Hand-over after the visit to a builder of small conveyors and feeders

They need a three-phase AC gear motor, flange-mounted, to drive a chain sprocket on each machine. We should plan for 6,000 a year.

**Rating.** 400 W, four poles, 3:1 reduction. It runs continuously and in both directions, in air up to 40 °C. Supply is 220 V or 380 V at 50 Hz, changed over on site. Nothing has to be held when the current is off.

**Load.** The chain pulls with 600 N, in any direction, at the middle of the shaft extension. They want 10,000 hours at full load.

**What it bolts to.** The machine's plate has a 150 mm bore for a pilot 4 mm high, and four M10 threads on a 185 mm circle, at 45 degrees round the output shaft. The shaft is 22 h6, 40 mm long, with a keyway for a 7 x 7 x 35 key, and its tip stands 49 mm in front of the plate. Fitters must be able to pull the sprocket on without a hammer.

**Room behind the plate.** From the output axis: 90 mm up, 105 mm down, 90 mm to the right and 120 mm to the left, seen from the shaft end; 310 mm back. A sheet guard goes on last, 245 mm behind the plate. The motor's rear end must sit centrally in its 150 mm hole, whose centre is 19 mm straight below the output shaft.

**Cable.** Four cores of 1.5 mm², 10 mm outside, arriving on the left from the plate's side.

**Surroundings.** Dust and splashing water, IP54. One fitter lifts it, so 12 kg at most. Fingers must not reach moving parts at the rear.

Our shop and its suppliers cover what a motor builder usually has: machining, gear cutting and heat treatment, castings of all kinds, forgings, extrusions, presswork, laser cutting, welding, plastics and rubber, winding, painting and catalogue parts.

**Design reasoning**

**What the plate, the chain and the guard settle**

At about 1,400 rpm, 400 W is 400 / 146.6 = 2.7 N m on the rotor. With 3:1 and 94% gear efficiency the output gives 7.7 N m at 467 rpm. I allow 2.2 times that, 17 N m, as the motor's peak.

The chain is the harder load. Its 600 N acts 20 mm from the tip, well ahead of any bearing. The guard hole fixes the other awkward number: the motor's axis lies 19 mm below the output's.

**Getting 3:1 across 19 mm**

One gear pair at 19 mm centres needs a pinion of 4.75 mm pitch radius. That is about nine teeth of module 1, badly undercut and loaded with 2.7 / 0.00475 = 570 N. A planetary stage would be coaxial and miss the hole.

So there are two helical stages, with a countershaft swung to one side and below. The first has 14 teeth on 42, module 1, at 29.8 mm. The second is 30 on 30, module 1.5, at 46.6 mm. It changes no speed; it carries the drive to the right axis. A second stage of 24 on 24 would be smaller, at 37.3 mm, but the 52 mm and 32 mm bearings side by side need (52 + 32) / 2 = 42 mm before there is any wall. At 46.6 mm the wall is 4.6 mm.

The first pinion sees 2.73 / 0.00745 = 366 N. Over a 12 mm face that is 31 N/mm² of face times module, light for case-hardened 16MnCr5. Both gears on the countershaft are left-handed. One is driven and the other drives, so their thrusts oppose: about 129 N against 91 N.

**Holding the output shaft under the chain**

The rear output bearing has a 16 mm outer radius and the motor pinion 8.4 mm. Together they exceed the 19 mm offset, so they cannot lie side by side. The bearing goes ahead of the pinion, in a pillar that reaches forward from the motor bracket.

The bearing centres are then 32.5 mm apart, with the chain 39.5 mm ahead of the front one. The chain puts 600 x 39.5 / 32.5 = 729 N on the rear bearing and 1,329 N on the front. Tooth force and the helix's tilting couple add at most 253 N and 226 N in the worst direction. A 6205 in front and a 6201 behind carry this. With 6.9 kN of catalogue capacity, the 6201 lasts (6,900 / 982)³ = 347 million turns, or 12,400 hours. At its 11.5 mm relief the shaft bends at 982 x 5 / 149 = 33 N/mm²; tripled for the notch, that is 99 against C45's fatigue strength of about 250. Three ribs brace the pillar against the bracket's bolt bosses.

The shaft is C45, turned and ground, with a seal track to be hardened, which isn't in the model yet. Its 25 mm shoulder stands 0.5 mm in front of the seal boss, less 0.15 mm of end play and up to 0.3 mm of general tolerance. The boss's face needs a closer one for a wide hub to run clear. An M8 thread in the tip pulls the sprocket on.

**A motor that fits the hole**

The stator is 104 mm across and 75 mm long, with a 62 mm bore. On the 61.4 mm rotor, 2.7 N m asks 2.7 / (2π x 0.0307² x 0.075) = 6 kPa of shear in the air gap, a modest figure. Each slot takes 120 wires of 0.5 mm. Stator and rotor sheets are stamped from the same strip, the rotor's from the stator's middle. The cage is die-cast through the rotor pack in 99.7% aluminium for conductivity, and skewed by one stator slot to smooth the torque.

The rotor pinion is cut on its shaft, because a 14-tooth gear leaves little wall round a bore and key. It is turned to 16.8 mm over the tips, so that it passes the 20 mm input seal. The 6202 at the fan end locates the rotor; the 6004 at the drive end floats on a wave washer.

**Heat out through the frame**

The frame could be die-cast, but its long bore would need draft, and so would its fins. An extrusion in 6063 gives straight fins along the air's path; sawing, turning and milling do the rest. It is shrunk over the stator with 0.14 mm of interference. At 160 °C it grows by 104 x 23e-6 x 140 = 0.33 mm, enough to slide on. A pin backs up the grip when the motor is hot.

A 100 mm fan of moulded glass-filled nylon has straight blades, which blow alike both ways round. The drawn steel cover has 6 mm square holes, too small for a finger.

**Cast housings and their joints**

At 6,000 a year, dies pay for the gear case, bracket, rear shield, terminal box and lid. All are A380 and drafted, with 0.5 mm of stock on most of the faces that are machined. The bracket sinks into the case's mouth on two dowels and four M6 screws. Four M5 x 160 bolts clamp shield and frame to it.

The barrel is 142.4 mm across. The lower mounting screws lie 80.2 mm from the motor axis, which leaves 9.0 mm beside each: room for M10 socket screws on 18 mm washers, and no more.

Lip seals close the three shaft passages. O-rings round the bracket and under it at each case bolt keep the grease in.

**Supply and earth**

The terminal box sits on the left, with an M16 gland facing the plate. Six winding leads come through a window in the frame to six studs. Three brass links make delta for 220 V; laid the other way they make star for 380 V. The earth core has its own screw. From there the path runs through the box's bare stops to the frame, and toothed washers earth the lid.

**Putting it together and opening it again**

The case stands mouth up. The output shaft goes in, and the countershaft is screwed into mesh along its helix. Grease follows, then the bracket, with shims that leave 0.15 mm of end play. Wave washer and wound frame come next. The rotor, already carrying its rear shield, is screwed into the first wheel. Through bolts, fan, cover and terminal box finish it.

For service the frame and rotor come off while the bracket stays bolted to the case. With the output shaft pointing down, the gear grease stays in place.

**Check against the brief**

- 400 W, 3:1: the ratio is met exactly. Power and speed are to be tested. After the gears, about 376 W reaches the sprocket.
- Both directions: met. Both supplies: met by the links.
- 600 N: the output shaft is strong enough, but tilts by an estimated 9 minutes of arc, where catalogues allow such bearings 2 to 10. Tilt, bearing life and tooth contact have to be worked out together before release, then tested.
- 10,000 hours: the worst bearing reaches 12,400 hours by calculation, which leaves out the shaft's tilt. To be tested, as are seals, grease and winding.
- Plate, shaft and key: met on nominal sizes (pilot 150 x 4, circle 185, shaft 22 x 40, keyway 7 x 35, tip at 49 mm). The lower two washers have no clearance to the barrel, so it needs a shallow flat beside each.
- Room: met, with 79 of 90 mm up, 93 of 105 down, 80 of 90 right, 106.7 of 120 left and 281 of 310 back.
- Guard: met. The cover is 130.6 mm across in the 150 mm hole, its screw heads pass at 137 mm, and the terminal box ends 225 mm behind the plate.
- Cable: open. 10 mm is the gland's upper limit, so the buyer must give the cable's largest size; above 10 mm the box needs a larger gland.
- Finger safety: met by the 6 mm holes behind and the 6.5 mm air gap between cover and shield, both under the 12 mm test finger.
- 12 kg: estimated at 10 kg, to be weighed.
- 40 °C, continuous: to be tested.
- IP54: to be tested. The frame's two spigots and the through bolts' heads have no sealing rings, so both places need rings or sealant added to the design.

Weak spots: the rear output bearing sets the life; the lower mounting screws take small washers only, and the one on the left lies in front of the terminal box, so it needs a short key; and the gears can be driven backwards, so the shaft turns freely without current.

design.py (build123d, millimetres) builds the pieces and their assembly, and ends with product, the parts list, where each made piece names the folder of its shop programs. Its other words: bodies: what moves as one, the first standing still; joins: how the copies of a body hold; joints: a tree, each at 0 in the pose drawn; flexible: thin and springy; couples: gears, screws, belts and cables; cables: drawn only; order: each copy with the way it comes from, and how far; show: about six seconds of the product at work; stands: false if it is held, hung or bolted down; mounted: what a wall, door or bench holds; in_place: wound, tied or threaded where it sits; carries: the load of its use; yearly: how many are made in a year; spec: the ratings, loads, sizes and flows of such a product; drives: what moves each axis; tolerances: datums, sizes and fits that matter, by piece. Part 1 of 3:

FILE: design.py
"""Flange-mounted helical gear motor: 400 W, three phases, four poles, ratio 3, 22 mm shaft."""
import math
from functools import cache

from build123d import *


# Pieces on the motor's axes are built along their own z, which counts stations back from the shaft's tip; y is up, x the far side.
AXIS_HEIGHT = 74  # motor axis above the flange's lower edge
OFFSET = 19  # output axis above the motor axis
STOCK = 0.5  # on faces of castings that are machined
LEAD_IN = 0.5  # chamfer at bores and shaft ends
PRESS = 0.03  # gear seats over their bores
SEAT = 0.006  # bearing seats over their bores, the middle of k5; every outer ring slides in an H7 pocket
RELIEF_W, RELIEF_DEEP = 1.5, 0.25  # run-out for the grinding wheel at a shoulder
CENTRE_D = 4  # 60 degree centre holes
UP = (Align.CENTER, Align.CENTER, Align.MIN)
DOWN = (Align.CENTER, Align.CENTER, Align.MAX)
TAP_DRILL = {4: 3.3, 5: 4.2, 6: 5, 8: 6.8, 16: 14.5}
PITCH = {4: 0.7, 5: 0.8, 6: 1, 8: 1.25, 16: 1.5}
CLEAR = {4: 4.5, 5: 5.5, 6: 6.6, 10: 11}


def polar(radius, angle):
    return radius * math.cos(math.radians(angle)), radius * math.sin(math.radians(angle))


def lean(depth, angle):
    return depth * math.tan(math.radians(angle))


# Gears: normal module, teeth, helix (+ is right-handed), shift, front face, width
PRESSURE_ANGLE, BACKLASH = 20, 0.05  # each gear's teeth are this much thin
PINION = dict(module=1, teeth=14, helix=20, shift=0.2, front=101, width=14)
WHEEL = dict(module=1, teeth=42, helix=-20, shift=-0.2, front=102, width=12)
COUNTER_PINION = dict(module=1.5, teeth=30, helix=-15, shift=0, front=68.5, width=17)
OUTPUT_GEAR = dict(module=1.5, teeth=30, helix=15, shift=0, front=69, width=16)
PINION_TIP_D = 16.8  # 2 mm under the input seal's free lip, which it passes without touching


def pitch_r(gear):
    return gear["module"] * gear["teeth"] / 2 / math.cos(math.radians(gear["helix"]))


def tip_r(gear):
    return round(pitch_r(gear) + gear["module"] * (1 + gear["shift"]), 2)


def back(gear):
    return gear["front"] + gear["width"]


def twist(gear, length):
    return math.degrees(lean(length, gear["helix"]) / pitch_r(gear))


FIRST_CENTRES = pitch_r(PINION) + pitch_r(WHEEL)
SECOND_CENTRES = pitch_r(COUNTER_PINION) + pitch_r(OUTPUT_GEAR)
COUNTER_Y = (FIRST_CENTRES**2 + OFFSET**2 - SECOND_CENTRES**2) / (2 * OFFSET)
MOTOR, OUTPUT, COUNTER = (0, 0), (0, OFFSET), (-math.sqrt(FIRST_CENTRES**2 - COUNTER_Y**2), COUNTER_Y)

# Ball bearings: bore, outside, width, over the inner ring; lip seals: shaft, outside, width
B6205, B6201, B6004, B6202 = (25, 52, 15, 33.6), (12, 32, 10, 18.4), (20, 42, 12, 27), (15, 35, 11, 21.4)
OUTPUT_SEAL, INPUT_SEAL, REAR_SEAL = (25, 40, 7), (20, 30, 7), (15, 30, 7)
OUTPUT_SEAL_Z, INPUT_SEAL_Z, REAR_SEAL_Z = 43, 131, 289
OUTPUT_FRONT_Z, OUTPUT_REAR_Z, COUNTER_FRONT_Z, COUNTER_REAR_Z, DRIVE_END_Z, FAN_END_Z = 52, 87, 57, 116, 140, 273
SHIM_ID, SHIM_T, END_PLAY = 22, 0.5, 0.15
POCKET_DEEP = B6201[2] + SHIM_T + END_PLAY
# The rotor is located at the fan end, between two circlips that go in from open sides; the drive end floats on a wave washer
WAVE_OD, WAVE_ID, WAVE_T, WAVE_HIGH = 41.6, 35, 0.5, 2  # 4 high when free, 75 N as fitted
WAVE_Z, FAN_END_BACK = DRIVE_END_Z - WAVE_HIGH, FAN_END_Z + B6202[2]
# Circlips DIN 471: groove, thickness, lug, back; DIN 472: groove, thickness, groove width
CLIP_15, CLIP_12, CLIP_SLOT = (14.3, 1, 3.6, 2.2), (11.5, 1, 3.3, 1.8), 1.1
BORE_CLIP_GROOVE, BORE_CLIP_T, BORE_CLIP_SLOT = 37, 1.5, 1.6
# Keys DIN 6885 A: width and height, length, depth in the shaft, depth in the hub
GEAR_KEY, WHEEL_KEY = (6, 14, 3.5, 2.8), (5, 12, 3, 2.3)
GEAR_KEY_Z, WHEEL_KEY_Z = 77, 108.5

# Output shaft: 22 h6 with a keyway for a 7 x 7 x 35 key
SHAFT_D, SHAFT_L = 22, 40
KEYWAY_W, KEYWAY_L, KEYWAY_DEEP = 7, 35, 4  # width and depth
TIP_SCREW, TIP_THREAD, TIP_DRILLED, TIP_CONE_D = 8, 19, 25, 12.2  # centre hole DIN 332 D M8, to draw a hub on and keep it there
TRACK_EDGE, COLLAR_D, GEAR_BORE, SHOULDER_D = 0.3, 30, 20, 16  # the hub seats on the square end of the seal's track
COUNTER_BODY_D, WHEEL_BORE = 22, 16

# Gear case
BOSS_D, BOSS_EDGE = 56, 2
BOSS_Z = SHAFT_L + STOCK  # faced back behind the shaft's shoulder, so that a hub runs clear of it
PILOT_D, PILOT_Z = 150, 45
FACE_Z, FLANGE_Z, CASE_END = 49, 61, 142
FLANGE_TOP, FLANGE_SIDE_LOW, FLANGE_CORNER, FLANGE_SLOPE = OFFSET + 79, -60, 10, 18
FLANGE_W = 160
MOUNT_PCD, MOUNT_BOLT = 185, 10
CASE_D, CASE_DRAFT = 142.4, 0.55  # at the flange; barrel and flange taper for the die
RIB_TOP, RIB_FLAT, RIB_END, RIB_LOW = 85.5, 4, 91, 75.5
RIB_T = 6
WALL_FRONT, WALL_Z, PILOT_BORE, RIM_W, DRAIN_W, BOLT_PAD_D, BOLT_PAD_Z = 50, 55, 143, 3.2, 64, 22, 56.5  # front wall, and the flange's cored back
INNER_RIB_T, INNER_RIB_Z = 3.5, 65
HUB_D, HUB_END, LAND_D, POCKET_HUB_D, POCKET_RELIEF_D = 61, 67, 37, 40, 28
ROOM_D, ROOM_DRAFT, REGISTER_D, JOINT_Z = 133.4, 1.1, 135, 120
BOLT_R, CASE_BOSS_W, BOSS_CORE_D, BOSS_CORE_R, BOSS_CORE_END = 61, 12, 9.6, 61.5, 100
BOLT_ANGLES, DOWEL_ANGLES = [7.5 + 90 * k for k in range(4)], [32.5, 167.5]  # the dowels let the bracket on one way only
BOLT_L, BOLT_THREAD = 25, 13.5  # M6, tightened to 7 N m
BOLT_RING, BOLT_RING_CORD, BOLT_RING_DEEP = 7, 1.5, 1.15  # an O-ring round each bolt, sunk in the joint face, keeps the grease from its hole
BOLT_RING_SEAT_D = BOLT_RING + 2 * BOLT_RING_CORD
DOWEL_D, DOWEL_L, DOWEL_IN_CASE, DOWEL_PRESS, DOWEL_PLAY = 6, 24, 10, 0.02, 0.03  # tight in the case; they slide into the bracket 4 mm before the bearings do
DOWEL_IN_BRACKET = DOWEL_L - DOWEL_IN_CASE + 1
PIN_D, PIN_L, PIN_WAY = 4, 10, 4.2  # one pin keys the stator to the frame, and one clocks the frame on the bracket
MOUNT_HOLES = [(x, y + OFFSET) for x, y in (polar(MOUNT_PCD / 2, 45 + 90 * k) for k in range(4))]
BOLT_HOLES, DOWEL_HOLES = [polar(BOLT_R, a) for a in BOLT_ANGLES], [polar(BOLT_R, a) for a in DOWEL_ANGLES]

# Motor bracket, sunk in the mouth of the gear case
BRACKET_D, BRACKET_END, SKIRT_BORE = 134.8, 141.5, 126
WEB_Z, WEB_T, SEAT_RING_D = 133.5, 3.5, 92
HEAD_SEAT_Z, HEAD_POCKET_W, HEAD_NOTCH_W, BRACKET_BOSS_W = 133.5, 13, 9, 16
SPOT_FACE_D, SPOT_FACE_Z = 11, HEAD_SEAT_Z - STOCK
ORING_BORE, ORING_CORD, ORING_Z, ORING_GROOVE_W = 132, 2, 125, 2.7
MOTOR_HUB_D, MOTOR_HUB_END, SEAL_HUB_D, SEAL_HUB_Z = 51, 158, 37, 127.5
PILLAR_D, PILLAR_BORE, PINION_ROOM_D, PINION_ROOM_Z, TRACK_ROOM_D = 39, 28, 20, 99.5, 22
PILLAR_RIB_T, PILLAR_RIB_Z, PILLAR_RIB_FOOT = 5, 98, 8  # root, top, and round run-out of the ribs that keep the output shaft in line under a chain's pull
TIE_R, TIE_ANGLES, TIE_L, TIE_THREAD, TIE_BOSS_D = 51, [60 + 90 * k for k in range(4)], 160, 12, 11  # M5 through bolts, tightened to 3 N m
TIE_HOLES, CLOCK_PIN = [polar(TIE_R, a) for a in TIE_ANGLES], polar(TIE_R, -10)

# Frame
TUBE_D, FINS_D, FINS, FIN_END = 111, 128.8, 24, 277
FIN_T = 1.5
FIN_ROOT, FIN_RELIEF_R = 0.6, 20
RELIEVED_FINS = range(210, 331, 15)
SPIGOT_D, FRAME_FRONT, FRAME_END = 110, 137.5, 281  # js6 in H7
RAW_BORE, TIE_GROOVE_D = 102.5, 5.6
PAD_X, PAD_W, PAD_FRONT = 60, 46, 176  # seat of the terminal box
BOLT_WAY_X, BOLT_WAY_W = 55.2, 12  # channel in that seat's front, for the case bolt beside it and its key

# Stator and rotor
SHEET_T, SHEETS, STACK_Z = 0.5, 150, 177
STACK_L = SHEET_T * SHEETS
STACK_END = STACK_Z + STACK_L
STATOR_PIN_Z = STACK_END - 10
STATOR_D, STATOR_BORE, AIR_GAP = 104, 62, 0.3
STATOR_SHRINK = 0.14  # the frame keeps its grip on the core beyond 100 C; more would stretch it at the bolts' grooves in frost
SKIM = 0.1  # a side, on the rotor's blanks; it is turned off the cast rotor, on its own journals
DIMPLE_D, DIMPLE_H, DIMPLE_GRIP = 2.5, 0.25, 0.02  # half-sheared pegs, each pressed into the pit of the next sheet
STATOR_DIMPLES, ROTOR_DIMPLES = [polar(47.5, 15 + 90 * k) for k in range(4)], [polar(14, 120 * k) for k in range(3)]
SLOTS, SLOT_MOUTH, SLOT_TOP_R, SLOT_TOP_W, SLOT_END_R, SLOT_END_W = 24, 2.4, 31.8, 4.3, 39.8, 6.3
FILM_T, LINER_CUFF, WEDGE_LAP = 0.25, 2.5, 2.5
COIL_SPAN, POLES = 5, 4
LEG_R, LEG_W, BAND_R, BAND_W, TIER_Z, TIER_STEP = 35, 6.6, 42.3, 6.6, 4, 7
LEG_ACROSS, LEG_CORNER = 8, 1.5  # each bundle spreads sideways where it leaves its slot
TIER_H, HEAD_H, HEAD_R = TIER_STEP - FILM_T, 3 * TIER_STEP - FILM_T, (LEG_R + LEG_W / 2 + 0.1, BAND_R + BAND_W / 2)
TAPE_W, TAPE_T, STITCHES = 2, 0.3, SLOTS // 2
ROTOR_D, ROTOR_BORE, KNURL = STATOR_BORE - 2 * AIR_GAP, 20, 0.08
BARS, BAR_TOP_R, BAR_TOP_W, BAR_FOOT_R, BAR_FOOT_W, SKEW = 30, 28.6, 3.1, 18.4, 1, 360 / SLOTS
END_RING_D, END_RING_BORE, END_RING_T, STIRRERS, STIRRER_H, STIRRER_T = 60.8, 33, 8, 10, 6, 2.6
NECK_D, NECK_END, ROTOR_COLLAR_D, ROTOR_TAIL_D = 12.6, 125.5, 24, 19
LIP_LEAD_D, LIP_LEAD_Z, TRACK_Z = 17.8, 128, 130.5  # a 24 degree cone opens the input seal's lip
FAN_BORE, FAN_FLAT, FAN_Z, FAN_CLIP_Z, ROTOR_END = 12, 5, 298, 312, 315.5

# Rear shield
SHIELD_D, SHIELD_Z, SHIELD_BACK, SHIELD_T = 116, 277.5, 287, 4
SHIELD_HUB_D, SHIELD_HUB_Z, SHIELD_NOSE_D, SHIELD_END, SHIELD_LAND_D = 43, 268.5, 37, 296, 27
LUG_W, LUG_END, COVER_SCREW_Z = 8.8, 289, 284
COVER_SCREW_ANGLES = [-70, 0, 70]
LUG_ANGLES = [*COVER_SCREW_ANGLES, 180]
SHIELD_RIBS, SHIELD_RIB_R, SHIELD_RIB_T = 12, 43, 2.6

# Fan
FAN_D, FAN_DISC_D, FAN_HUB_D, FAN_WALL, FAN_BLADES, FAN_H, FAN_ROOT, FAN_PLAY = 100, 80, 18, 2, 10, 21, 0.8, 0.15
FAN_HUB_L = FAN_CLIP_Z - FAN_Z - FAN_PLAY
CRUSH_D, CRUSH, CRUSH_ANGLES = 1.6, 0.05, (110, 180, 250)  # straight ribs in the drafted bore, and two on its flat, each this much into the shaft over the whole hub

# Fan cover
COVER_BORE, COVER_T, COVER_STEP_Z = 129, 0.8, 297
DOME_D, DOME_R, COVER_END = 116, 20, 330
COVER_BEND = 2 * COVER_T  # the step's corners are round
GRILLE_D, GRILLE_PITCH, GRILLE_HOLE, GRILLE_CORNER = 74, 7.6, 6, 1  # too fine for a fingertip to reach the fan
GRILLE = [(i * GRILLE_PITCH, j * GRILLE_PITCH) for i in range(-4, 5) for j in range(-4, 5)
          if math.hypot(abs(i) * GRILLE_PITCH + GRILLE_HOLE / 2, abs(j) * GRILLE_PITCH + GRILLE_HOLE / 2) < GRILLE_D / 2 + GRILLE_CORNER]

# Terminal box on the far side, built up from its underside: x along the motor, y down, z outward
BOX_STATION, BOX_W, BOX_H, BOX_WALL, BOX_CORNER = 226, 96, 36, 3, 8
GASKET_T, GASKET_GAP, GASKET_WEB = 2, 1.6, 4.5  # 50 Shore A, squeezed by a fifth when the stops meet
BASE_STOP_D, LID_STOP, GROMMET = 7, 84.5, 1  # the lid's stops are its corners beyond x + y = LID_STOP
SCREW_L, SCREW_THREAD, PAD_THREAD, BOX_BOSS_D = 10, 10.3, 7, 10  # the screws of box, board, lid and fan cover are all M4
BASE_SCREWS = [(x, y) for x in (-34, 34) for y in (-16, 16)]
LID_SCREW, BOX_CORE_D, BOX_CORE_Z = 41.5, 5.8, 23.5
LID_SCREWS = [(x, y) for x in (-LID_SCREW, LID_SCREW) for y in (-LID_SCREW, LID_SCREW)]
WINDOW_X, WINDOW_L, WINDOW_W, WINDOW_CORNER = 35.5, 14, 18, 4.5
GLAND_Y, GLAND_Z, GLAND_SEAT_X, GLAND_SEAT_D, GLAND_BOSS_X, GLAND_BOSS_W = 28, 21, -47.3, 22, -40, 22  # M16 x 1.5
EARTH, EARTH_Z = (2, 38), 15
LID_H, LID_T, LID_EAR = 7, 2.5, 2.5
TOOTHED = (4.3, 8, 0.5, 8)  # washers DIN 6797 A, which bite through the lid's paint and earth it: bore, outside, thickness, teeth
PLATE_L, PLATE_W, PLATE_T = 56, 36, 0.5
BOARD, BOARD_Z, BOARD_L, BOARD_W, BOARD_T = (-4, -4), 9, 54, 36, 9
STUD_PITCH, STUD_L, STUD_BOSS_D, STUD_BOSS_H, STUD_POCKET, BOARD_FOOT = 18, 20, 10, 1.5, 7, 4
STUDS = [(i * STUD_PITCH, j * STUD_PITCH / 2) for j in (1, -1) for i in (-1, 0, 1)]  # U1 V1 W1, then W2 U2 V2
BOARD_SCREWS = [(-STUD_PITCH / 2, 0), (STUD_PITCH / 2, 0)]
LINK_W, LINK_T, LINK_HOLE = 8.5, 0.8, 4.3
LUG_T, LUG_REACH, LUG_BARREL, WASHER_T, LOCK_WASHER_T, NUT_H = 0.75, 17, 3.3, 0.8, 1.2, 3.2
STUD_NUT_Z = BOARD_Z + BOARD_T + STUD_BOSS_H  # a first nut holds each stud in the board, so that every lug is clamped between metal
WINDING_LUG_Z = STUD_NUT_Z + NUT_H
LINK_Z = WINDING_LUG_Z + LUG_T + WASHER_T + NUT_H
SUPPLY_LUG_Z = LINK_Z + LINK_T


def outline(points, plane=Plane.XZ):
    """A closed sketch through the points; a third number rounds that corner."""
    with BuildSketch(plane) as sketch:
        Polygon(*[p[:2] for p in points], align=None)
        for p in points:
            if len(p) > 2:
                fillet(sketch.vertices().sort_by_distance((p[0], p[1], 0))[0], p[2])
    return sketch.sketch


def turned(points):
    """The solid of revolution of (radius, z) points."""
    with BuildPart() as solid:
        revolve(outline(points), axis=Axis.Z)
    return solid.part


def drafted(d, start, end, angle, edge=0):
    """A boss or core, d across at start, that narrows toward end, where its edge is rounded."""
    tip = (d / 2 - lean(abs(end - start), angle), end)
    return turned([(0, start), (d / 2, start), (*tip, edge) if edge else tip, (0, end)])


def tapered(sketch, amount, angle, edge=0):
    """The sketch drawn up or down by amount, with draft: it narrows toward its end, where its edge is rounded."""
    way = math.copysign(1, amount)
    with BuildPart() as solid:
        extrude(sketch, amount=abs(amount), dir=(0, 0, way))
        draft(solid.faces().filter_by(Axis.Z, reverse=True), Plane(origin=(0, 0, sketch.bounding_box().center().Z), z_dir=(0, 0, way)), angle)
        if edge:
            fillet(solid.faces().sort_by(Axis.Z)[-1 if way > 0 else 0].edges(), edge)
    return solid.part


def bored(d, mouth, floor, lead=LEAD_IN):
    """A flat-bottomed bore with a lead-in at its mouth."""
    way = math.copysign(1, floor - mouth)
    return turned([(0, mouth - way), (d / 2 + lead, mouth - way), (d / 2 + lead, mouth), (d / 2, mouth + way * lead), (d / 2, floor), (0, floor)])


def drill_depth(size, thread):
    """Depth of the full diameter under a blind thread."""
    return thread + 1.6 * PITCH[size]


def blind(d, mouth, way, deep, drill=None, drill_deep=None):
    """A reamed or tapped hole that ends in the point of its 140 degree drill."""
    r, full = drill / 2, drill_deep
    return turned([(0, mouth), (d / 2, mouth), (d / 2, mouth + way * deep), (r, mouth + way * deep), (r, mouth + way * full), (0, mouth + way * (full + lean(r, 20)))])


def cored(drill, mouth, way, deep):
    """The cast lead of a drilled hole, which keeps its boss from being thick."""
    return drafted(drill - 0.2, mouth, mouth + way * deep, 2)


def tapped(size, mouth, way, thread):
    return blind(size, mouth, way, thread, TAP_DRILL[size], drill_depth(size, thread))


def reamed(d, mouth, way, deep):
    return blind(d, mouth, way, deep, round(d) - 0.2, deep + 1)


def rib(points, thick, root, draft):
    """A rib along x with the (x, z) outline, thick at z = root and thinner away from it."""
    tip = max((p[1] for p in points), key=lambda z: abs(z - root))
    way = math.copysign(1, tip - root)
    low, high = thick / 2 + lean(5, draft), thick / 2 - lean(abs(tip - root) + 1, draft)
    with BuildPart() as blade:
        extrude(outline(points), amount=thick, both=True)
        extrude(outline([(-low, root - 5 * way), (low, root - 5 * way), (high, tip + way), (-high, tip + way)], Plane.YZ), amount=2 * CASE_D, both=True, mode=Mode.INTERSECT)
    return blade.part


def scalloped(d, z, bosses, blend):
    """A round room with bosses (angle, width) that stand in from its wall to the bolt circle."""
    with BuildSketch(Plane.XY.offset(z)) as room:
        Circle(d / 2)
        for angle, width in bosses:
            with Locations(polar(BOLT_R + width, angle)):
                SlotCenterToCenter(2 * width, width, rotation=angle, mode=Mode.SUBTRACT)
        fillet([v for v in room.vertices() if abs(math.hypot(v.X, v.Y) - d / 2) < 0.01 and abs(v.Y) > 0.01], blend)
    return room.sketch


# ---- Housings


@cache
def gear_case_casting():
    half, low = FLANGE_W / 2, FLANGE_W / 2 - (AXIS_HEIGHT + FLANGE_SIDE_LOW) / lean(1, FLANGE_SLOPE)
    flange = outline([(half, FLANGE_TOP, FLANGE_CORNER), (-half, FLANGE_TOP, FLANGE_CORNER), (-half, FLANGE_SIDE_LOW, FLANGE_CORNER), (-low, -AXIS_HEIGHT), (low, -AXIS_HEIGHT),
                      (half, FLANGE_SIDE_LOW, FLANGE_CORNER)], Plane.XY.offset(FACE_Z - STOCK))
    r, raw_face, raw_joint, land, bosses = CASE_D / 2, FACE_Z - STOCK, JOINT_Z + STOCK, OUTPUT_SEAL_Z + OUTPUT_SEAL[2] - STOCK, BOLT_ANGLES + DOWEL_ANGLES
    with BuildPart() as case:
        add(tapered(flange, FLANGE_Z - raw_face, 1.4))
        # the flange's back is cored out inside a rim, which is open below so that no water stands in it
        add(tapered(offset(flange, -RIM_W, mode=Mode.PRIVATE).moved(Pos(Z=FLANGE_Z - raw_face)), WALL_Z - FLANGE_Z, 4, 1.2), mode=Mode.SUBTRACT)
        add(tapered(outline([(x * DRAIN_W / 2, y - AXIS_HEIGHT) for x, y in ((-1, -5), (1, -5), (1, 10), (-1, 10))], Plane.XY.offset(FLANGE_Z)), WALL_Z - FLANGE_Z, 4, 1.2), mode=Mode.SUBTRACT)
        with Locations(*MOUNT_HOLES):
            add(drafted(BOLT_PAD_D, WALL_Z - 1, BOLT_PAD_Z, 15))
        add(drafted(CASE_D, WALL_Z, CASE_END, CASE_DRAFT))
        with Locations(Rotation(0, 0, 90)):
            add(rib([(r - 2, WALL_Z), (RIB_TOP + 0.3, WALL_Z), (RIB_TOP, FLANGE_Z + RIB_FLAT), (RIB_LOW, RIB_END), (r - 2, RIB_END)], RIB_T, WALL_Z, 1))
        # gear room, with bosses for the bracket's bolts and dowels
        add(drafted(ROOM_D + 2 * lean(CASE_END - raw_joint, ROOM_DRAFT), CASE_END, raw_joint, ROOM_DRAFT), mode=Mode.SUBTRACT)
        add(tapered(scalloped(ROOM_D, raw_joint, [(a, CASE_BOSS_W) for a in bosses], 3), WALL_Z - raw_joint, ROOM_DRAFT, 1.2), mode=Mode.SUBTRACT)
        for x, y in (p for p in BOLT_HOLES + DOWEL_HOLES if p[1] > -BOLT_R / 2):  # ribs tie the output bearing to the bosses
            with Locations(Location(OUTPUT, math.degrees(math.atan2(y - OFFSET, x)))):
                far = math.hypot(x, y - OFFSET) - CASE_BOSS_W / 2 + 1
                add(rib([(HUB_D / 2 - 2, WALL_Z - 1), (far, WALL_Z - 1), (far, INNER_RIB_Z), (HUB_D / 2 - 2, INNER_RIB_Z)], INNER_RIB_T, WALL_Z, 3))
        with Locations(OUTPUT):
            add(drafted(PILOT_D + 2 * STOCK + 0.2, raw_face, PILOT_Z, 2))
            add(drafted(PILOT_BORE, PILOT_Z, WALL_FRONT, 4, 1), mode=Mode.SUBTRACT)  # the pilot is a ring
            add(turned([(0, BOSS_Z - STOCK), (BOSS_D / 2 - 0.15, BOSS_Z - STOCK, BOSS_EDGE + STOCK), (BOSS_D / 2 + 0.1, WALL_FRONT, 0.8), (BOSS_D / 2 + 2, WALL_FRONT), (0, WALL_Z)]))
            add(drafted(HUB_D + 0.6, WALL_Z, HUB_END, 1.5, 1))
        with Locations(COUNTER):
            add(drafted(POCKET_HUB_D + 0.6, WALL_Z, HUB_END, 1.5, 1))
            add(drafted(B6201[1] - 2 * STOCK + 0.4, HUB_END, COUNTER_FRONT_Z + STOCK, 3), mode=Mode.SUBTRACT)
            add(drafted(POCKET_RELIEF_D, COUNTER_FRONT_Z + STOCK, WALL_Z - 1, 6, 1), mode=Mode.SUBTRACT)
        with Locations(OUTPUT):
            add(drafted(B6205[1] - 2 * STOCK + 0.4, HUB_END, OUTPUT_FRONT_Z + STOCK, 2.5), mode=Mode.SUBTRACT)
            add(drafted(OUTPUT_SEAL[1] - 2 * STOCK + 0.6, BOSS_Z - STOCK, land, 2.5), mode=Mode.SUBTRACT)
            add(drafted(LAND_D, OUTPUT_FRONT_Z + STOCK, land, 5), mode=Mode.SUBTRACT)
        with Locations(*[polar(BOSS_CORE_R, a) for a in bosses]):  # the long bosses are cored from the front
            add(drafted(BOSS_CORE_D, raw_face, BOSS_CORE_END, 1.3, 1), mode=Mode.SUBTRACT)
        with Locations(*BOLT_HOLES):
            add(cored(TAP_DRILL[6], raw_joint, -1, BOLT_THREAD + 1.5), mode=Mode.SUBTRACT)
        with Locations(*DOWEL_HOLES):
            add(cored(DOWEL_D - 0.6, raw_joint, -1, DOWEL_IN_CASE + 5), mode=Mode.SUBTRACT)
        with Locations(*MOUNT_HOLES):
            add(drafted(CLEAR[MOUNT_BOLT] - 0.6, raw_face, BOLT_PAD_Z, 3), mode=Mode.SUBTRACT)
    return case.part


def make_gear_case():
    with BuildPart() as case:
        add(gear_case_casting())
        with Locations(OUTPUT):  # mounting face and pilot, 150 h8
            add(turned([(PILOT_D / 2 - LEAD_IN - 1, PILOT_Z - 1), (PILOT_D / 2, PILOT_Z + LEAD_IN), (PILOT_D / 2, FACE_Z), (FLANGE_W, FACE_Z), (FLANGE_W, PILOT_Z - 1)]), mode=Mode.SUBTRACT)
            with Locations((0, 0, BOSS_Z)):
                Cylinder(BOSS_D / 2, STOCK, align=DOWN, mode=Mode.SUBTRACT)
            add(bored(OUTPUT_SEAL[1], BOSS_Z, OUTPUT_SEAL_Z + OUTPUT_SEAL[2]), mode=Mode.SUBTRACT)
            add(bored(B6205[1], HUB_END, OUTPUT_FRONT_Z), mode=Mode.SUBTRACT)
        with Locations(COUNTER):
            add(bored(B6201[1], HUB_END, COUNTER_FRONT_Z), mode=Mode.SUBTRACT)
        add(bored(REGISTER_D, CASE_END, JOINT_Z, 0.8), mode=Mode.SUBTRACT)
        with Locations(*[(*p, FACE_Z - 1) for p in MOUNT_HOLES]):
            Cylinder(CLEAR[MOUNT_BOLT] / 2, BOLT_PAD_Z - FACE_Z + 1, align=UP, mode=Mode.SUBTRACT)
        with Locations(*BOLT_HOLES):
            add(tapped(6, JOINT_Z, -1, BOLT_THREAD), mode=Mode.SUBTRACT)
        with Locations(*DOWEL_HOLES):
            add(reamed(DOWEL_D - DOWEL_PRESS, JOINT_Z, -1, DOWEL_IN_CASE + 1), mode=Mode.SUBTRACT)
    return case.part


@cache
def bracket_casting():
    r, raw_face, web_back, hub = BRACKET_D / 2 + STOCK, JOINT_Z - STOCK, WEB_Z + WEB_T, MOTOR_HUB_D / 2
    recess, ring = SPIGOT_D / 2 - STOCK, SEAT_RING_D / 2
    with BuildPart() as bracket:
        add(turned([(0, raw_face), (r - 0.2, raw_face), (r + 0.2, HEAD_SEAT_Z), (r - 0.1, BRACKET_END), (recess + 0.15, BRACKET_END), (recess - 0.15, FRAME_FRONT + STOCK), (ring, FRAME_FRONT + STOCK),
                    (ring - 1.5, web_back), (hub + 0.4, web_back, 2), (hub - 0.2, MOTOR_HUB_END, 1), (0, MOTOR_HUB_END)]))
        room = scalloped(SKIRT_BORE, raw_face, [(a, BRACKET_BOSS_W) for a in BOLT_ANGLES] + [(a, CASE_BOSS_W) for a in DOWEL_ANGLES], 1.2)
        add(tapered(room, WEB_Z - raw_face, 2.7, 0.5), mode=Mode.SUBTRACT)
        with Locations(*TIE_HOLES):
            add(drafted(TIE_BOSS_D + 0.6, WEB_Z + 1, JOINT_Z + 1, 2.5, 1.5))
        with Locations(CLOCK_PIN):
            add(drafted(TIE_BOSS_D - 2, WEB_Z + 1, SEAL_HUB_Z + 1, 4, 1.5))
        with Locations(OUTPUT):  # pillar that carries the output shaft's rear bearing ahead of the pinion
            add(drafted(PILLAR_D + 2 * lean(WEB_Z - OUTPUT_REAR_Z, 1.3), WEB_Z, OUTPUT_REAR_Z, 1.3, 1))
            add(drafted(B6201[1] - 2 * STOCK + 0.4, OUTPUT_REAR_Z, OUTPUT_REAR_Z + POCKET_DEEP - STOCK, 3), mode=Mode.SUBTRACT)
            add(drafted(PILLAR_BORE, OUTPUT_REAR_Z + POCKET_DEEP - STOCK, WEB_Z, 1.5), mode=Mode.SUBTRACT)
        for x, y in BOLT_HOLES[:3]:  # ribs brace the pillar against the bolts' bosses, and run out behind the joint face
            with Locations(Location(OUTPUT, math.degrees(math.atan2(y - OFFSET, x)))):
                near, far, foot = PILLAR_D / 2 - 1, math.hypot(x, y - OFFSET) - BRACKET_BOSS_W / 2 + 2, JOINT_Z + 1
                add(rib([(near, PILLAR_RIB_Z), (far - PILLAR_RIB_FOOT, foot, PILLAR_RIB_FOOT), (far, foot), (far, WEB_Z + 1), (near, WEB_Z + 1)], PILLAR_RIB_T, WEB_Z, 1.5))
        with Locations(Rotation(0, 0, BOLT_ANGLES[3] + 27.5)):
            add(rib([(SEAL_HUB_D / 2 - 2, SEAL_HUB_Z + 1), (SKIRT_BORE / 2 + 1, SEAL_HUB_Z + 1), (SKIRT_BORE / 2 + 1, WEB_Z + 1), (SEAL_HUB_D / 2 - 2, WEB_Z + 1)], INNER_RIB_T, WEB_Z, 4))
        with Locations(COUNTER):
            add(drafted(POCKET_HUB_D + 1, WEB_Z, COUNTER_REAR_Z, 1.6, 1))
            add(drafted(B6201[1] - 2 * STOCK + 0.4, COUNTER_REAR_Z, COUNTER_REAR_Z + POCKET_DEEP - STOCK, 3), mode=Mode.SUBTRACT)
            add(drafted(POCKET_RELIEF_D, COUNTER_REAR_Z + POCKET_DEEP - STOCK, WEB_Z, 3.5, 1), mode=Mode.SUBTRACT)
        add(drafted(SEAL_HUB_D + 0.6, WEB_Z, SEAL_HUB_Z, 4))
        add(drafted(B6004[1] - 2 * STOCK + 0.4, MOTOR_HUB_END, WAVE_Z + STOCK, 2.2), mode=Mode.SUBTRACT)
        add(drafted(INPUT_SEAL[1] - 2 * STOCK + 0.4, WAVE_Z + STOCK, INPUT_SEAL_Z + STOCK, 3), mode=Mode.SUBTRACT)
        add(drafted(TRACK_ROOM_D - 2 * STOCK, INPUT_SEAL_Z + STOCK, INPUT_SEAL_Z - 1.5, 5), mode=Mode.SUBTRACT)
        for angle in BOLT_ANGLES:  # pockets that sink the bolts' heads
            with BuildSketch(Plane.XY.offset(BRACKET_END)):
                with Locations(polar(BOLT_R + HEAD_POCKET_W / 2, angle)):
                    SlotCenterToCenter(HEAD_POCKET_W, HEAD_POCKET_W + 0.2, rotation=angle)
            extrude(amount=HEAD_SEAT_Z - BRACKET_END, taper=3, mode=Mode.SUBTRACT)
        with BuildSketch(Plane.XY.offset(BRACKET_END)):  # notches, where the wall between pocket and recess would be a foil
            with Locations(*[Location(polar(SPIGOT_D / 2, a), a) for a in BOLT_ANGLES]):
                Rectangle(HEAD_NOTCH_W, HEAD_NOTCH_W)
        extrude(amount=FRAME_FRONT + STOCK - BRACKET_END, taper=3, mode=Mode.SUBTRACT)
        with Locations(*BOLT_HOLES):
            add(drafted(CLEAR[6] - 0.3, raw_face, HEAD_SEAT_Z, 2.2), mode=Mode.SUBTRACT)
        with Locations(*DOWEL_HOLES):
            add(cored(DOWEL_D - 0.4, raw_face, 1, BRACKET_END - WEB_T - raw_face), mode=Mode.SUBTRACT)
        with Locations(*TIE_HOLES):
            add(cored(TAP_DRILL[5], FRAME_FRONT + STOCK, -1, TIE_THREAD + 1), mode=Mode.SUBTRACT)
    return bracket.part


def make_motor_bracket():
    r, near, far = BRACKET_D / 2, ORING_Z - ORING_GROOVE_W / 2, ORING_Z + ORING_GROOVE_W / 2
    with BuildPart() as bracket:
        add(bracket_casting())
        add(turned([(BOLT_R - 9, JOINT_Z - 1), (BOLT_R - 9, JOINT_Z), (r - LEAD_IN, JOINT_Z), (r, JOINT_Z + LEAD_IN), (r, near), (ORING_BORE / 2, near), (ORING_BORE / 2, far), (r, far),
                    (r, BRACKET_END + 1), (r + 5, BRACKET_END + 1), (r + 5, JOINT_Z - 1)]), mode=Mode.SUBTRACT)
        add(turned([(MOTOR_HUB_D / 2 + 5, BRACKET_END + 1), (SPIGOT_D / 2 + LEAD_IN + 1, BRACKET_END + 1), (SPIGOT_D / 2, BRACKET_END - LEAD_IN), (SPIGOT_D / 2, FRAME_FRONT), (MOTOR_HUB_D / 2 + 5, FRAME_FRONT)]), mode=Mode.SUBTRACT)
        add(bored(B6004[1], MOTOR_HUB_END, WAVE_Z), mode=Mode.SUBTRACT)
        add(bored(INPUT_SEAL[1], WAVE_Z, INPUT_SEAL_Z), mode=Mode.SUBTRACT)
        with Locations((0, 0, SEAL_HUB_Z - STOCK)):
            Cylinder(TRACK_ROOM_D / 2, WAVE_Z - SEAL_HUB_Z, align=UP, mode=Mode.SUBTRACT)
        with Locations((0, 0, PINION_ROOM_Z)):
            Cylinder(PINION_ROOM_D / 2, DRIVE_END_Z - PINION_ROOM_Z, align=UP, mode=Mode.SUBTRACT)
        for axis, mouth in ((OUTPUT, OUTPUT_REAR_Z), (COUNTER, COUNTER_REAR_Z)):
            with Locations(axis):
                add(bored(B6201[1], mouth, mouth + POCKET_DEEP), mode=Mode.SUBTRACT)
        with Locations(*[(*p, JOINT_Z) for p in BOLT_HOLES]):
            Cylinder(CLEAR[6] / 2, HEAD_SEAT_Z - JOINT_Z, align=UP, mode=Mode.SUBTRACT)
            Cylinder(BOLT_RING_SEAT_D / 2, BOLT_RING_DEEP, align=UP, mode=Mode.SUBTRACT)
        with Locations(*[(*p, SPOT_FACE_Z) for p in BOLT_HOLES]):
            Cylinder(SPOT_FACE_D / 2, 2 * STOCK, align=UP, mode=Mode.SUBTRACT)
        with Locations(*DOWEL_HOLES):
            add(reamed(DOWEL_D + DOWEL_PLAY, JOINT_Z, 1, DOWEL_IN_BRACKET), mode=Mode.SUBTRACT)
        with Locations(CLOCK_PIN):
            add(reamed(PIN_D - DOWEL_PRESS, FRAME_FRONT, -1, PIN_L / 2), mode=Mode.SUBTRACT)
        with Locations(*TIE_HOLES):
            add(tapped(5, FRAME_FRONT, -1, TIE_THREAD), mode=Mode.SUBTRACT)
    return bracket.part


@cache
def frame_section():
    with BuildSketch() as section:
        Circle(TUBE_D / 2)
        RectangleRounded(PAD_X + STOCK, PAD_W, 1.5, align=(Align.MIN, Align.CENTER))
        with PolarLocations(TUBE_D / 2, FINS):
            SlotOverall(FINS_D - TUBE_D, FIN_T)
        offset(amount=FIN_ROOT)  # out and back, which rounds the roots
        offset(amount=-FIN_ROOT)
        Circle(RAW_BORE / 2, mode=Mode.SUBTRACT)
        with Locations(*TIE_HOLES):
            Circle(TIE_GROOVE_D / 2, mode=Mode.SUBTRACT)
        with Locations(CLOCK_PIN):
            Circle(PIN_WAY / 2, mode=Mode.SUBTRACT)
    return section.sketch


FIN_RELIEF_L = math.sqrt(FIN_RELIEF_R**2 - (FIN_RELIEF_R - (FINS_D - TUBE_D) / 2) ** 2)


def make_frame():
    spigot, far, bore = SPIGOT_D / 2, FINS_D / 2 + 5, STATOR_D / 2
    with BuildPart() as frame:
        extrude(Plane.XY.offset(FRAME_FRONT) * frame_section(), amount=FRAME_END - FRAME_FRONT)
        for end, shoulder, way in ((FRAME_FRONT, CASE_END, 1), (FRAME_END, FIN_END, -1)):
            add(turned([(spigot - LEAD_IN, end), (spigot, end + way * LEAD_IN), (spigot, shoulder), (far, shoulder), (far, end)]), mode=Mode.SUBTRACT)
        add(bored(STATOR_D, FRAME_END, STACK_Z), mode=Mode.SUBTRACT)
        with BuildSketch(Plane.XZ.rotated((0, 0, RELIEVED_FINS[0] - 2))):  # the lower fins curve in toward the gear case
            with BuildLine():
                arc = RadiusArc((TUBE_D / 2 + 0.1, CASE_END), (FINS_D / 2 + 0.1, CASE_END + FIN_RELIEF_L), -FIN_RELIEF_R)
                Polyline(arc @ 1, (far, CASE_END + FIN_RELIEF_L), (far, CASE_END), arc @ 0)
            make_face()
        revolve(axis=Axis.Z, revolution_arc=RELIEVED_FINS[-1] - RELIEVED_FINS[0] + 4, mode=Mode.SUBTRACT)
        with Locations(Plane((PAD_X, 0, BOX_STATION), x_dir=(0, 0, 1), z_dir=(1, 0, 0)).location):
            with Locations((PAD_FRONT - BOX_STATION, 0)):
                Box(FRAME_END - PAD_FRONT, PAD_W + 2, 10, align=(Align.MIN, Align.CENTER, Align.MIN), mode=Mode.SUBTRACT)
            with Locations(*BASE_SCREWS):
                add(tapped(4, 0, -1, PAD_THREAD), mode=Mode.SUBTRACT)
            with Locations((STATOR_PIN_Z - BOX_STATION, 0)):
                Cylinder((PIN_D - DOWEL_PRESS) / 2, PAD_X - bore + 1, align=DOWN, mode=Mode.SUBTRACT)
        with BuildSketch(Plane.YZ.offset(BOLT_WAY_X)):
            with Locations((BOLT_HOLES[0][1], CASE_END)):
                SlotOverall(2 * (PAD_FRONT - CASE_END), BOLT_WAY_W, rotation=90)
        extrude(amount=far - BOLT_WAY_X, mode=Mode.SUBTRACT)
        with BuildSketch(Plane.YZ.offset(PAD_X)):  # window for the winding leads
            with Locations((0, BOX_STATION + WINDOW_X)):
                RectangleRounded(WINDOW_W, WINDOW_L, WINDOW_CORNER)
        extrude(amount=bore - PAD_X - 3, mode=Mode.SUBTRACT)
    return frame.part


@cache
def shield_casting():
    r, recess, ring, hub, nose = SHIELD_D / 2, SPIGOT_D / 2 - STOCK, SEAT_RING_D / 2, SHIELD_HUB_D / 2, SHIELD_NOSE_D / 2
    inner, lug = SHIELD_BACK - SHIELD_T, COVER_BORE / 2 - 0.12
    with BuildPart() as shield:
        add(turned([(0, SHIELD_HUB_Z), (hub - 0.3, SHIELD_HUB_Z, 1), (hub + 0.3, inner, 2), (ring - 2, inner), (ring, FRAME_END - STOCK), (recess - 0.15, FRAME_END - STOCK), (recess + 0.15, SHIELD_Z), (r - 0.25, SHIELD_Z),
                    (r, COVER_SCREW_Z), (r - 0.2, SHIELD_BACK, 1.5), (hub + 1, SHIELD_BACK), (nose + 0.3, SHIELD_BACK + 3, 2), (nose - 0.1, SHIELD_END, 1), (0, SHIELD_END)]))
        for angle in LUG_ANGLES:  # lugs that hold the fan cover off the rim, so that the air passes
            for end in (SHIELD_Z, LUG_END):
                with BuildSketch(Plane.XY.offset(COVER_SCREW_Z).rotated((0, 0, angle))):
                    with Locations((lug, 0)):
                        RectangleRounded(lug - SPIGOT_D / 2 - 0.8, LUG_W, 1.5, align=(Align.MAX, Align.CENTER))
                extrude(amount=end - COVER_SCREW_Z, taper=1.4)
        with PolarLocations(0, SHIELD_RIBS, 180 / SHIELD_RIBS):
            add(rib([(nose - 1, SHIELD_BACK - 1), (SHIELD_RIB_R + 0.3, SHIELD_BACK - 1), (SHIELD_RIB_R, SHIELD_BACK + 2), (nose - 1, SHIELD_END - 2)], SHIELD_RIB_T, SHIELD_BACK, 3.5))
        add(drafted(B6202[1] - 2 * STOCK + 0.4, SHIELD_HUB_Z, FAN_END_BACK - STOCK, 2.5), mode=Mode.SUBTRACT)
        add(drafted(SHIELD_LAND_D + 0.8, FAN_END_BACK - STOCK, REAR_SEAL_Z + STOCK, 4), mode=Mode.SUBTRACT)
        add(drafted(REAR_SEAL[1] - 2 * STOCK + 0.4, SHIELD_END, REAR_SEAL_Z + STOCK, 3.7), mode=Mode.SUBTRACT)
    return shield.part


def make_rear_shield():
    with BuildPart() as shield:
        add(shield_casting())
        add(turned([(SHIELD_HUB_D / 2 + 5, SHIELD_Z - 1), (SPIGOT_D / 2 + LEAD_IN + 1, SHIELD_Z - 1), (SPIGOT_D / 2, SHIELD_Z + LEAD_IN), (SPIGOT_D / 2, FRAME_END), (SHIELD_HUB_D / 2 + 5, FRAME_END)]), mode=Mode.SUBTRACT)
        add(bored(B6202[1], SHIELD_HUB_Z, FAN_END_BACK), mode=Mode.SUBTRACT)
        with Locations((0, 0, FAN_END_Z)):
            Cylinder(BORE_CLIP_GROOVE / 2, BORE_CLIP_SLOT, align=DOWN, mode=Mode.SUBTRACT)
        add(bored(REAR_SEAL[1], SHIELD_END, REAR_SEAL_Z), mode=Mode.SUBTRACT)
        with Locations(*[(*p, FRAME_END) for p in TIE_HOLES]):
            Cylinder(CLEAR[5] / 2, SHIELD_BACK - FRAME_END, align=UP, mode=Mode.SUBTRACT)
        with Locations(*[radial(a, COVER_BORE / 2, COVER_SCREW_Z) for a in COVER_SCREW_ANGLES]):
            add(tapped(4, 0, -1, SCREW_THREAD), mode=Mode.SUBTRACT)
    return shield.part


def radial(angle, radius, z):
    """A place on a cylinder about the motor axis, with its z pointing outward."""
    return Plane((*polar(radius, angle), z), x_dir=(0, 0, 1), z_dir=(*polar(1, angle), 0)).location


def cover_skin(t):
    """The cover's inside (t = 0) or outside (t = COVER_T), from the rim to the middle of the flat end."""
    band, dome, step = COVER_BORE / 2 + t, DOME_D / 2 - COVER_T + t, COVER_STEP_Z - COVER_T + t
    return [(band, FIN_END), (band, step, COVER_BEND + t), (dome, step, COVER_BEND + COVER_T - t), (dome, COVER_END - COVER_T + t, DOME_R - COVER_T + t), (0, COVER_END - COVER_T + t)]


def make_fan_cover():
    with BuildPart() as cover:
        revolve(outline(cover_skin(COVER_T) + cover_skin(0)[::-1]), axis=Axis.Z)
        with BuildSketch(Plane.XY.offset(COVER_END)):
            with Locations(*GRILLE):
                RectangleRounded(GRILLE_HOLE, GRILLE_HOLE, GRILLE_CORNER)
        extrude(amount=-2 * COVER_T, mode=Mode.SUBTRACT)
        with Locations(*[radial(a, COVER_BORE / 2, COVER_SCREW_Z) for a in COVER_SCREW_ANGLES]):
            Cylinder(CLEAR[4] / 2, 4, mode=Mode.SUBTRACT)
    return cover.part


# ---- Shafts and gears


def tooth_gap(gear):
    """The room between two helical teeth; a tooth lies on +x at the front face."""
    r, m, helix = pitch_r(gear), gear["module"], math.radians(gear["helix"])
    slope = math.atan(lean(1, PRESSURE_ANGLE) / math.cos(helix))
    base, root, top = r * math.cos(slope), r - m * (1.25 - gear["shift"]), tip_r(gear) + 0.2 * m
    thick = (m * (math.pi / 2 + 2 * lean(gear["shift"], PRESSURE_ANGLE))) / math.cos(helix) - BACKLASH

    def half_gap(radius):
        roll = math.acos(min(base / radius, 1))
        return 180 / gear["teeth"] - math.degrees(thick / 2 / r + math.tan(slope) - slope - math.tan(roll) + roll)

    foot = max(base, root + 0.2 * m)
    radii = [foot + (top - foot) * (k / 5) ** 1.5 for k in range(6)]
    flank = [polar(radius, half_gap(radius)) for radius in radii]
    other = [(x, -y) for x, y in flank]
    corner = polar(root, 0.7 * half_gap(foot))
    with BuildSketch(Plane.XY.offset(gear["front"] - 0.5).rotated((0, 0, 180 / gear["teeth"] - twist(gear, 0.5)))) as gap:
        with BuildLine():
            Spline(*flank)
            Spline(*other)
            Line(flank[-1], other[-1])
            Polyline(flank[0], corner, (corner[0], -corner[1]), other[0])
        make_face()
    return Solid.extrude_linear_with_rotation(gap.sketch.face(), (0, 0, gear["front"] - 0.5), (0, 0, gear["width"] + 1), twist(gear, gear["width"] + 1))


def centre_hole(z, way, d=CENTRE_D):
    return [(0, z + way * d / 2 / lean(1, 30)), (d / 2, z)][::way]


def relieved(d, shoulder, way):
    """Where a ground seat meets its shoulder; way is +1 if the seat lies in front of it."""
    edge = shoulder - way * RELIEF_W
    return [(d / 2, edge), (d / 2 - RELIEF_DEEP, edge), (d / 2 - RELIEF_DEEP, shoulder)][::way]


def clip_groove(d, clip, z):
    """A circlip's groove in the diameter d, from z on."""
    return [(d / 2, z), (clip[0] / 2, z), (clip[0] / 2, z + CLIP_SLOT), (d / 2, z + CLIP_SLOT)]


def nose(d, z, way, size=LEAD_IN):
    """The chamfered end of a diameter that runs on in the direction of way."""
    return [(d / 2 - size, z), (d / 2, z + way * size)][::way]


def keyway(key, d, z):
    """A closed keyway on +x."""
    with BuildPart() as slot:
        with BuildSketch(Plane.YZ.offset(d / 2 - key[2])):
            with Locations((0, z)):
                SlotOverall(key[1], key[0], rotation=90)
        extrude(amount=key[2] + 0.1)
    return slot.part


OUTPUT_END, COUNTER_END = OUTPUT_REAR_Z + B6201[2], COUNTER_REAR_Z + B6201[2]


def make_output_shaft():
    journal, seat, tail, collar = B6205[0] + SEAT, GEAR_BORE + PRESS, B6201[0] + SEAT, OUTPUT_FRONT_Z + B6205[2]
    with BuildPart() as shaft:
        add(turned([*centre_hole(0, 1, TIP_CONE_D), *nose(SHAFT_D, 0, 1), *relieved(SHAFT_D, SHAFT_L, 1), *nose(journal, SHAFT_L, 1, TRACK_EDGE), *relieved(journal, collar, 1), (COLLAR_D / 2, collar), (COLLAR_D / 2, OUTPUT_GEAR["front"]),
                    *relieved(seat, OUTPUT_GEAR["front"], -1), *nose(seat, back(OUTPUT_GEAR) + LEAD_IN, -1), (SHOULDER_D / 2, back(OUTPUT_GEAR) + LEAD_IN), (SHOULDER_D / 2, OUTPUT_REAR_Z),
                    *relieved(tail, OUTPUT_REAR_Z, -1), *nose(tail, OUTPUT_END, -1), *centre_hole(OUTPUT_END, -1)]))
        add(blind(TIP_SCREW, 0, 1, TIP_THREAD, TAP_DRILL[TIP_SCREW], TIP_DRILLED), mode=Mode.SUBTRACT)
        add(keyway((KEYWAY_W, 2 * KEYWAY_L, KEYWAY_DEEP), SHAFT_D, 0), mode=Mode.SUBTRACT)
        add(keyway(GEAR_KEY, GEAR_BORE, GEAR_KEY_Z), mode=Mode.SUBTRACT)
    return shaft.part


def make_countershaft():
    journal, seat, tip, collar = B6201[0] + SEAT, WHEEL_BORE + PRESS, 2 * tip_r(COUNTER_PINION), COUNTER_FRONT_Z + B6201[2]
    front, rear = COUNTER_PINION["front"], back(COUNTER_PINION)
    with BuildPart() as shaft:
        add(turned([*centre_hole(COUNTER_FRONT_Z, 1), *nose(journal, COUNTER_FRONT_Z, 1), *relieved(journal, collar, 1), (SHOULDER_D / 2, collar), (SHOULDER_D / 2, front, 0.4), *nose(tip, front, 1), *nose(tip, rear, -1),
                    (COUNTER_BODY_D / 2, rear, 1), (COUNTER_BODY_D / 2, WHEEL["front"]), *relieved(seat, WHEEL["front"], -1), *nose(seat, COUNTER_REAR_Z, -1),
                    *relieved(journal, COUNTER_REAR_Z, -1), *nose(journal, COUNTER_END, -1), *centre_hole(COUNTER_END, -1)]))
        add(keyway(WHEEL_KEY, WHEEL_BORE, WHEEL_KEY_Z), mode=Mode.SUBTRACT)
        with PolarLocations(0, COUNTER_PINION["teeth"]):
            add(tooth_gap(COUNTER_PINION), mode=Mode.SUBTRACT)
    return shaft.part


def keyed_gear(gear, bore, key):
    front, rear, tip = gear["front"], back(gear), 2 * tip_r(gear)
    with BuildPart() as wheel:
        add(turned([(bore / 2, front + LEAD_IN), (bore / 2 + LEAD_IN, front), *nose(tip, front, 1), *nose(tip, rear, -1), (bore / 2 + LEAD_IN, rear), (bore / 2, rear - LEAD_IN)]))
        with Locations((0, 0, front)):
            Box(bore / 2 + key[3], key[0], gear["width"], align=(Align.MIN, Align.CENTER, Align.MIN), mode=Mode.SUBTRACT)
        with PolarLocations(0, gear["teeth"]):
            add(tooth_gap(gear), mode=Mode.SUBTRACT)
    return wheel.part


def make_output_gear():
    return keyed_gear(OUTPUT_GEAR, GEAR_BORE, GEAR_KEY)


def make_first_wheel():
    return keyed_gear(WHEEL, WHEEL_BORE, WHEEL_KEY)

def make_rotor_shaft():
    drive, rear, core, collar = B6004[0] + SEAT, B6202[0] + SEAT, ROTOR_BORE + KNURL, DRIVE_END_Z + B6004[2]
    with BuildPart() as shaft:
        add(turned([*centre_hole(PINION["front"], 1), *nose(PINION_TIP_D, PINION["front"], 1, 0.8), (PINION_TIP_D / 2, back(PINION)), (NECK_D / 2, back(PINION)), (NECK_D / 2, NECK_END),
                    (LIP_LEAD_D / 2, LIP_LEAD_Z), (drive / 2, TRACK_Z), *relieved(drive, collar, 1),
                    (ROTOR_COLLAR_D / 2, collar), (ROTOR_COLLAR_D / 2, STACK_Z), (core / 2, STACK_Z), (core / 2, STACK_END), (ROTOR_TAIL_D / 2, STACK_END + 2), (ROTOR_TAIL_D / 2, FAN_END_Z),
                    *relieved(rear, FAN_END_Z, -1), *clip_groove(rear, CLIP_15, FAN_END_BACK), (rear / 2, FAN_Z - 2), (rear / 2 - 0.7, FAN_Z), (FAN_BORE / 2, FAN_Z),
                    *clip_groove(FAN_BORE, CLIP_12, FAN_CLIP_Z), *nose(FAN_BORE, ROTOR_END, -1), *centre_hole(ROTOR_END, -1)]))
        with Locations((FAN_FLAT, 0, FAN_Z)):  # flat that drives the fan
            Box(FAN_BORE, FAN_BORE, ROTOR_END - FAN_Z, align=(Align.MIN, Align.CENTER, Align.MIN), mode=Mode.SUBTRACT)
        with PolarLocations(0, PINION["teeth"]):
            add(tooth_gap(PINION), mode=Mode.SUBTRACT)
    return shaft.part


# ---- Stator and rotor


def stator_slot(inset=0.0):
    """One slot along +x, between parallel teeth, or what lies so far inside it."""
    top, end = SLOT_TOP_W / 2 - inset, SLOT_END_W / 2 - inset
    with BuildSketch() as slot:
        with BuildLine():
            Polyline((SLOT_END_R, end), (SLOT_TOP_R + inset, top), (SLOT_TOP_R + inset, -top), (SLOT_END_R, -end))
            ThreePointArc((SLOT_END_R, -end), (SLOT_END_R + end, 0), (SLOT_END_R, end))
        make_face()
        fillet(slot.vertices().group_by(Axis.X)[0], 0.8 - inset)
    return slot.sketch


@cache
def stator_sheet():
    with BuildSketch() as sheet:
        Circle((STATOR_D + STATOR_SHRINK) / 2)
        Circle(STATOR_BORE / 2, mode=Mode.SUBTRACT)
        with PolarLocations(0, SLOTS, 180 / SLOTS):
            add(stator_slot(), mode=Mode.SUBTRACT)
        with PolarLocations(STATOR_BORE / 2 + 0.5, SLOTS, 180 / SLOTS):
            Rectangle(4, SLOT_MOUTH, mode=Mode.SUBTRACT)
        with Locations(*TIE_HOLES):  # notches for the through bolts, each behind a tooth
            Circle(TIE_GROOVE_D / 2, mode=Mode.SUBTRACT)
        add(key_notch(), mode=Mode.SUBTRACT)
    return sheet.sketch


def key_notch():
    """In the pack these make a keyway for the frame's pin."""
    with BuildSketch() as notch:
        with Locations((PAD_X - PIN_L - 0.3, 0)):
            RectangleRounded(3.2, PIN_WAY, 0.4, align=(Align.MIN, Align.CENTER))
    return notch.sketch


def interlocking(sheet, dimples):
    with BuildPart() as lamination:
        extrude(sheet, amount=SHEET_T)
        with Locations(*[(*p, SHEET_T) for p in dimples]):
            Cylinder(DIMPLE_D / 2, DIMPLE_H, align=UP)
        with Locations(*dimples):
            Cylinder((DIMPLE_D - DIMPLE_GRIP) / 2, DIMPLE_H, align=UP, mode=Mode.SUBTRACT)
    return lamination.part


def make_stator_lamination():
    return interlocking(stator_sheet(), STATOR_DIMPLES)


def make_slot_liner():
    """Film folded to the slot, open at its mouth for the wires."""
    with BuildPart() as liner:
        with BuildSketch():
            add(stator_slot())
            add(stator_slot(FILM_T), mode=Mode.SUBTRACT)
            with Locations((SLOT_TOP_R, 0)):
                Rectangle(2, SLOT_MOUTH, mode=Mode.SUBTRACT)
        extrude(amount=STACK_L + 2 * LINER_CUFF)
    return liner.part


def wedge_section():
    with BuildSketch() as wedge:
        add(stator_slot(FILM_T))
        add(stator_slot(2 * FILM_T), mode=Mode.SUBTRACT)
        with Locations((SLOT_TOP_R, 0)):
            Rectangle(2 * WEDGE_LAP, SLOT_END_W, mode=Mode.INTERSECT)
    return wedge.sketch


def make_slot_wedge():
    """A cap of film inside the liner, which shuts the slot behind the wires."""
    with BuildPart() as wedge:
        extrude(wedge_section(), amount=STACK_L + 2 * LINER_CUFF)
    return wedge.part


def make_phase_paper():
    return make_washer(2 * HEAD_R[0], 2 * HEAD_R[1], FILM_T)


def make_lacing():
    """Tape stitched round a winding head behind every second tooth, and led from stitch to stitch along the head's end."""
    inner, outer = HEAD_R
    with BuildPart() as stitch:
        with BuildSketch(Plane.XZ):
            with Locations(((inner + outer) / 2, HEAD_H / 2)):
                RectangleRounded(outer - inner + 2 * TAPE_T, HEAD_H + 2 * TAPE_T, 1 + TAPE_T)
                RectangleRounded(outer - inner, HEAD_H, 1, mode=Mode.SUBTRACT)
        extrude(amount=TAPE_W / 2, both=True)
    with BuildPart() as lacing:
        with Locations((0, 0, HEAD_H)):
            add(make_washer(2 * BAND_R - TAPE_W, 2 * BAND_R + TAPE_W, TAPE_T))
        with PolarLocations(0, STITCHES, 180 / STITCHES):
            add(stitch.part)
    return lacing.part


def coil_end(z):
    """The bundle that crosses from one slot to the fifth beyond, outside the legs of the other phases."""
    span = COIL_SPAN * 360 / SLOTS
    with BuildPart() as end:
        with BuildSketch(Plane.XY.offset(z)):
            with BuildLine() as way:
                Line(polar(LEG_R, 0), polar(BAND_R, 0))
                CenterArc((0, 0), BAND_R, 0, span)
                Line(polar(BAND_R, span), polar(LEG_R, span))
            add(Face(way.wire().offset_2d(BAND_W / 2)))
        extrude(amount=TIER_H)
        fillet(end.edges().group_by(Axis.Z)[0] + end.edges().group_by(Axis.Z)[-1], 2)
    return end.part


def phase_winding(tier):
    """Four coils in series, wound left and right by turns; the three phases cross the core's ends on three tiers."""
    front, rear = STACK_Z - TIER_Z - (2 - tier) * TIER_STEP - TIER_H, STACK_END + TIER_Z + tier * TIER_STEP
    step, span = 360 / SLOTS, COIL_SPAN * 360 / SLOTS
    with BuildPart() as coil:
        add(coil_end(front))
        add(coil_end(rear))
        for angle in (0, span):
            extrude(Plane.XY.offset(STACK_Z - TIER_Z + 0.5).rotated((0, 0, angle)) * (stator_slot(FILM_T) - wedge_section()), amount=STACK_L + 2 * TIER_Z - 1)
            for start, stop in ((front + TIER_H / 2, STACK_Z - LINER_CUFF - 0.2), (STACK_END + LINER_CUFF + 0.2, rear + TIER_H / 2)):
                with BuildSketch(Plane.XY.offset(start).rotated((0, 0, angle))):
                    with Locations((LEG_R + 0.1, 0)):
                        RectangleRounded(LEG_W - 0.4, LEG_ACROSS, LEG_CORNER)
                extrude(amount=stop - start)
    with BuildPart() as phase:
        with PolarLocations(0, POLES):
            add(coil.part)
        for k in range(1, POLES):  # the wire from coil to coil
            with Locations(radial(k * 360 / POLES - step / 2, BAND_R - 1, rear + TIER_H / 2)):
                Cylinder(0.6, 8, rotation=(90, 0, 0))
    return phase.part


def make_winding_u():
    return phase_winding(0)


def make_winding_v():
    return phase_winding(1)


def make_winding_w():
    return phase_winding(2)


def rotor_slot():
    top, foot = BAR_TOP_W / 2, BAR_FOOT_W / 2
    with BuildSketch() as slot:
        with BuildLine():
            Line((BAR_FOOT_R, foot), (BAR_TOP_R, top))
            ThreePointArc((BAR_TOP_R, top), (BAR_TOP_R + top, 0), (BAR_TOP_R, -top))
            Line((BAR_TOP_R, -top), (BAR_FOOT_R, -foot))
            ThreePointArc((BAR_FOOT_R, -foot), (BAR_FOOT_R - foot, 0), (BAR_FOOT_R, foot))
        make_face()
    return slot.sketch


def make_rotor_lamination():
    with BuildSketch() as sheet:
        Circle(ROTOR_D / 2)
        Circle(ROTOR_BORE / 2, mode=Mode.SUBTRACT)
        with PolarLocations(0, BARS):
            add(rotor_slot(), mode=Mode.SUBTRACT)
    return interlocking(sheet.sketch, ROTOR_DIMPLES)


def cage_bar():
    return Solid.extrude_linear_with_rotation(rotor_slot().face(), (0, 0, 0), (0, 0, STACK_L), SKEW)


def end_ring():
    """A short-circuit ring on z = 0, with the blades that stir the air inside the frame."""
    outer, inner = END_RING_D / 2, END_RING_BORE / 2
    with BuildPart() as ring:
        add(turned([(inner, 0), (outer, 0), (outer - 0.4, END_RING_T, 1), (inner + 0.6, END_RING_T, 1)]))
        with BuildSketch(Plane.XY.offset(END_RING_T)):
            with PolarLocations((outer + inner) / 2, STIRRERS):
                SlotOverall(outer - inner - 4, STIRRER_T)
        extrude(amount=STIRRER_H, taper=4)
    return ring.part


def make_rotor_cage():
    """Skewed bars and two rings, cast through the stack."""
    with BuildPart() as cage:
        with Locations(Rotation(180, 0, 0), Location((0, 0, STACK_L))):
            add(end_ring())
        with PolarLocations(0, BARS):
            add(cage_bar())
    return cage.part
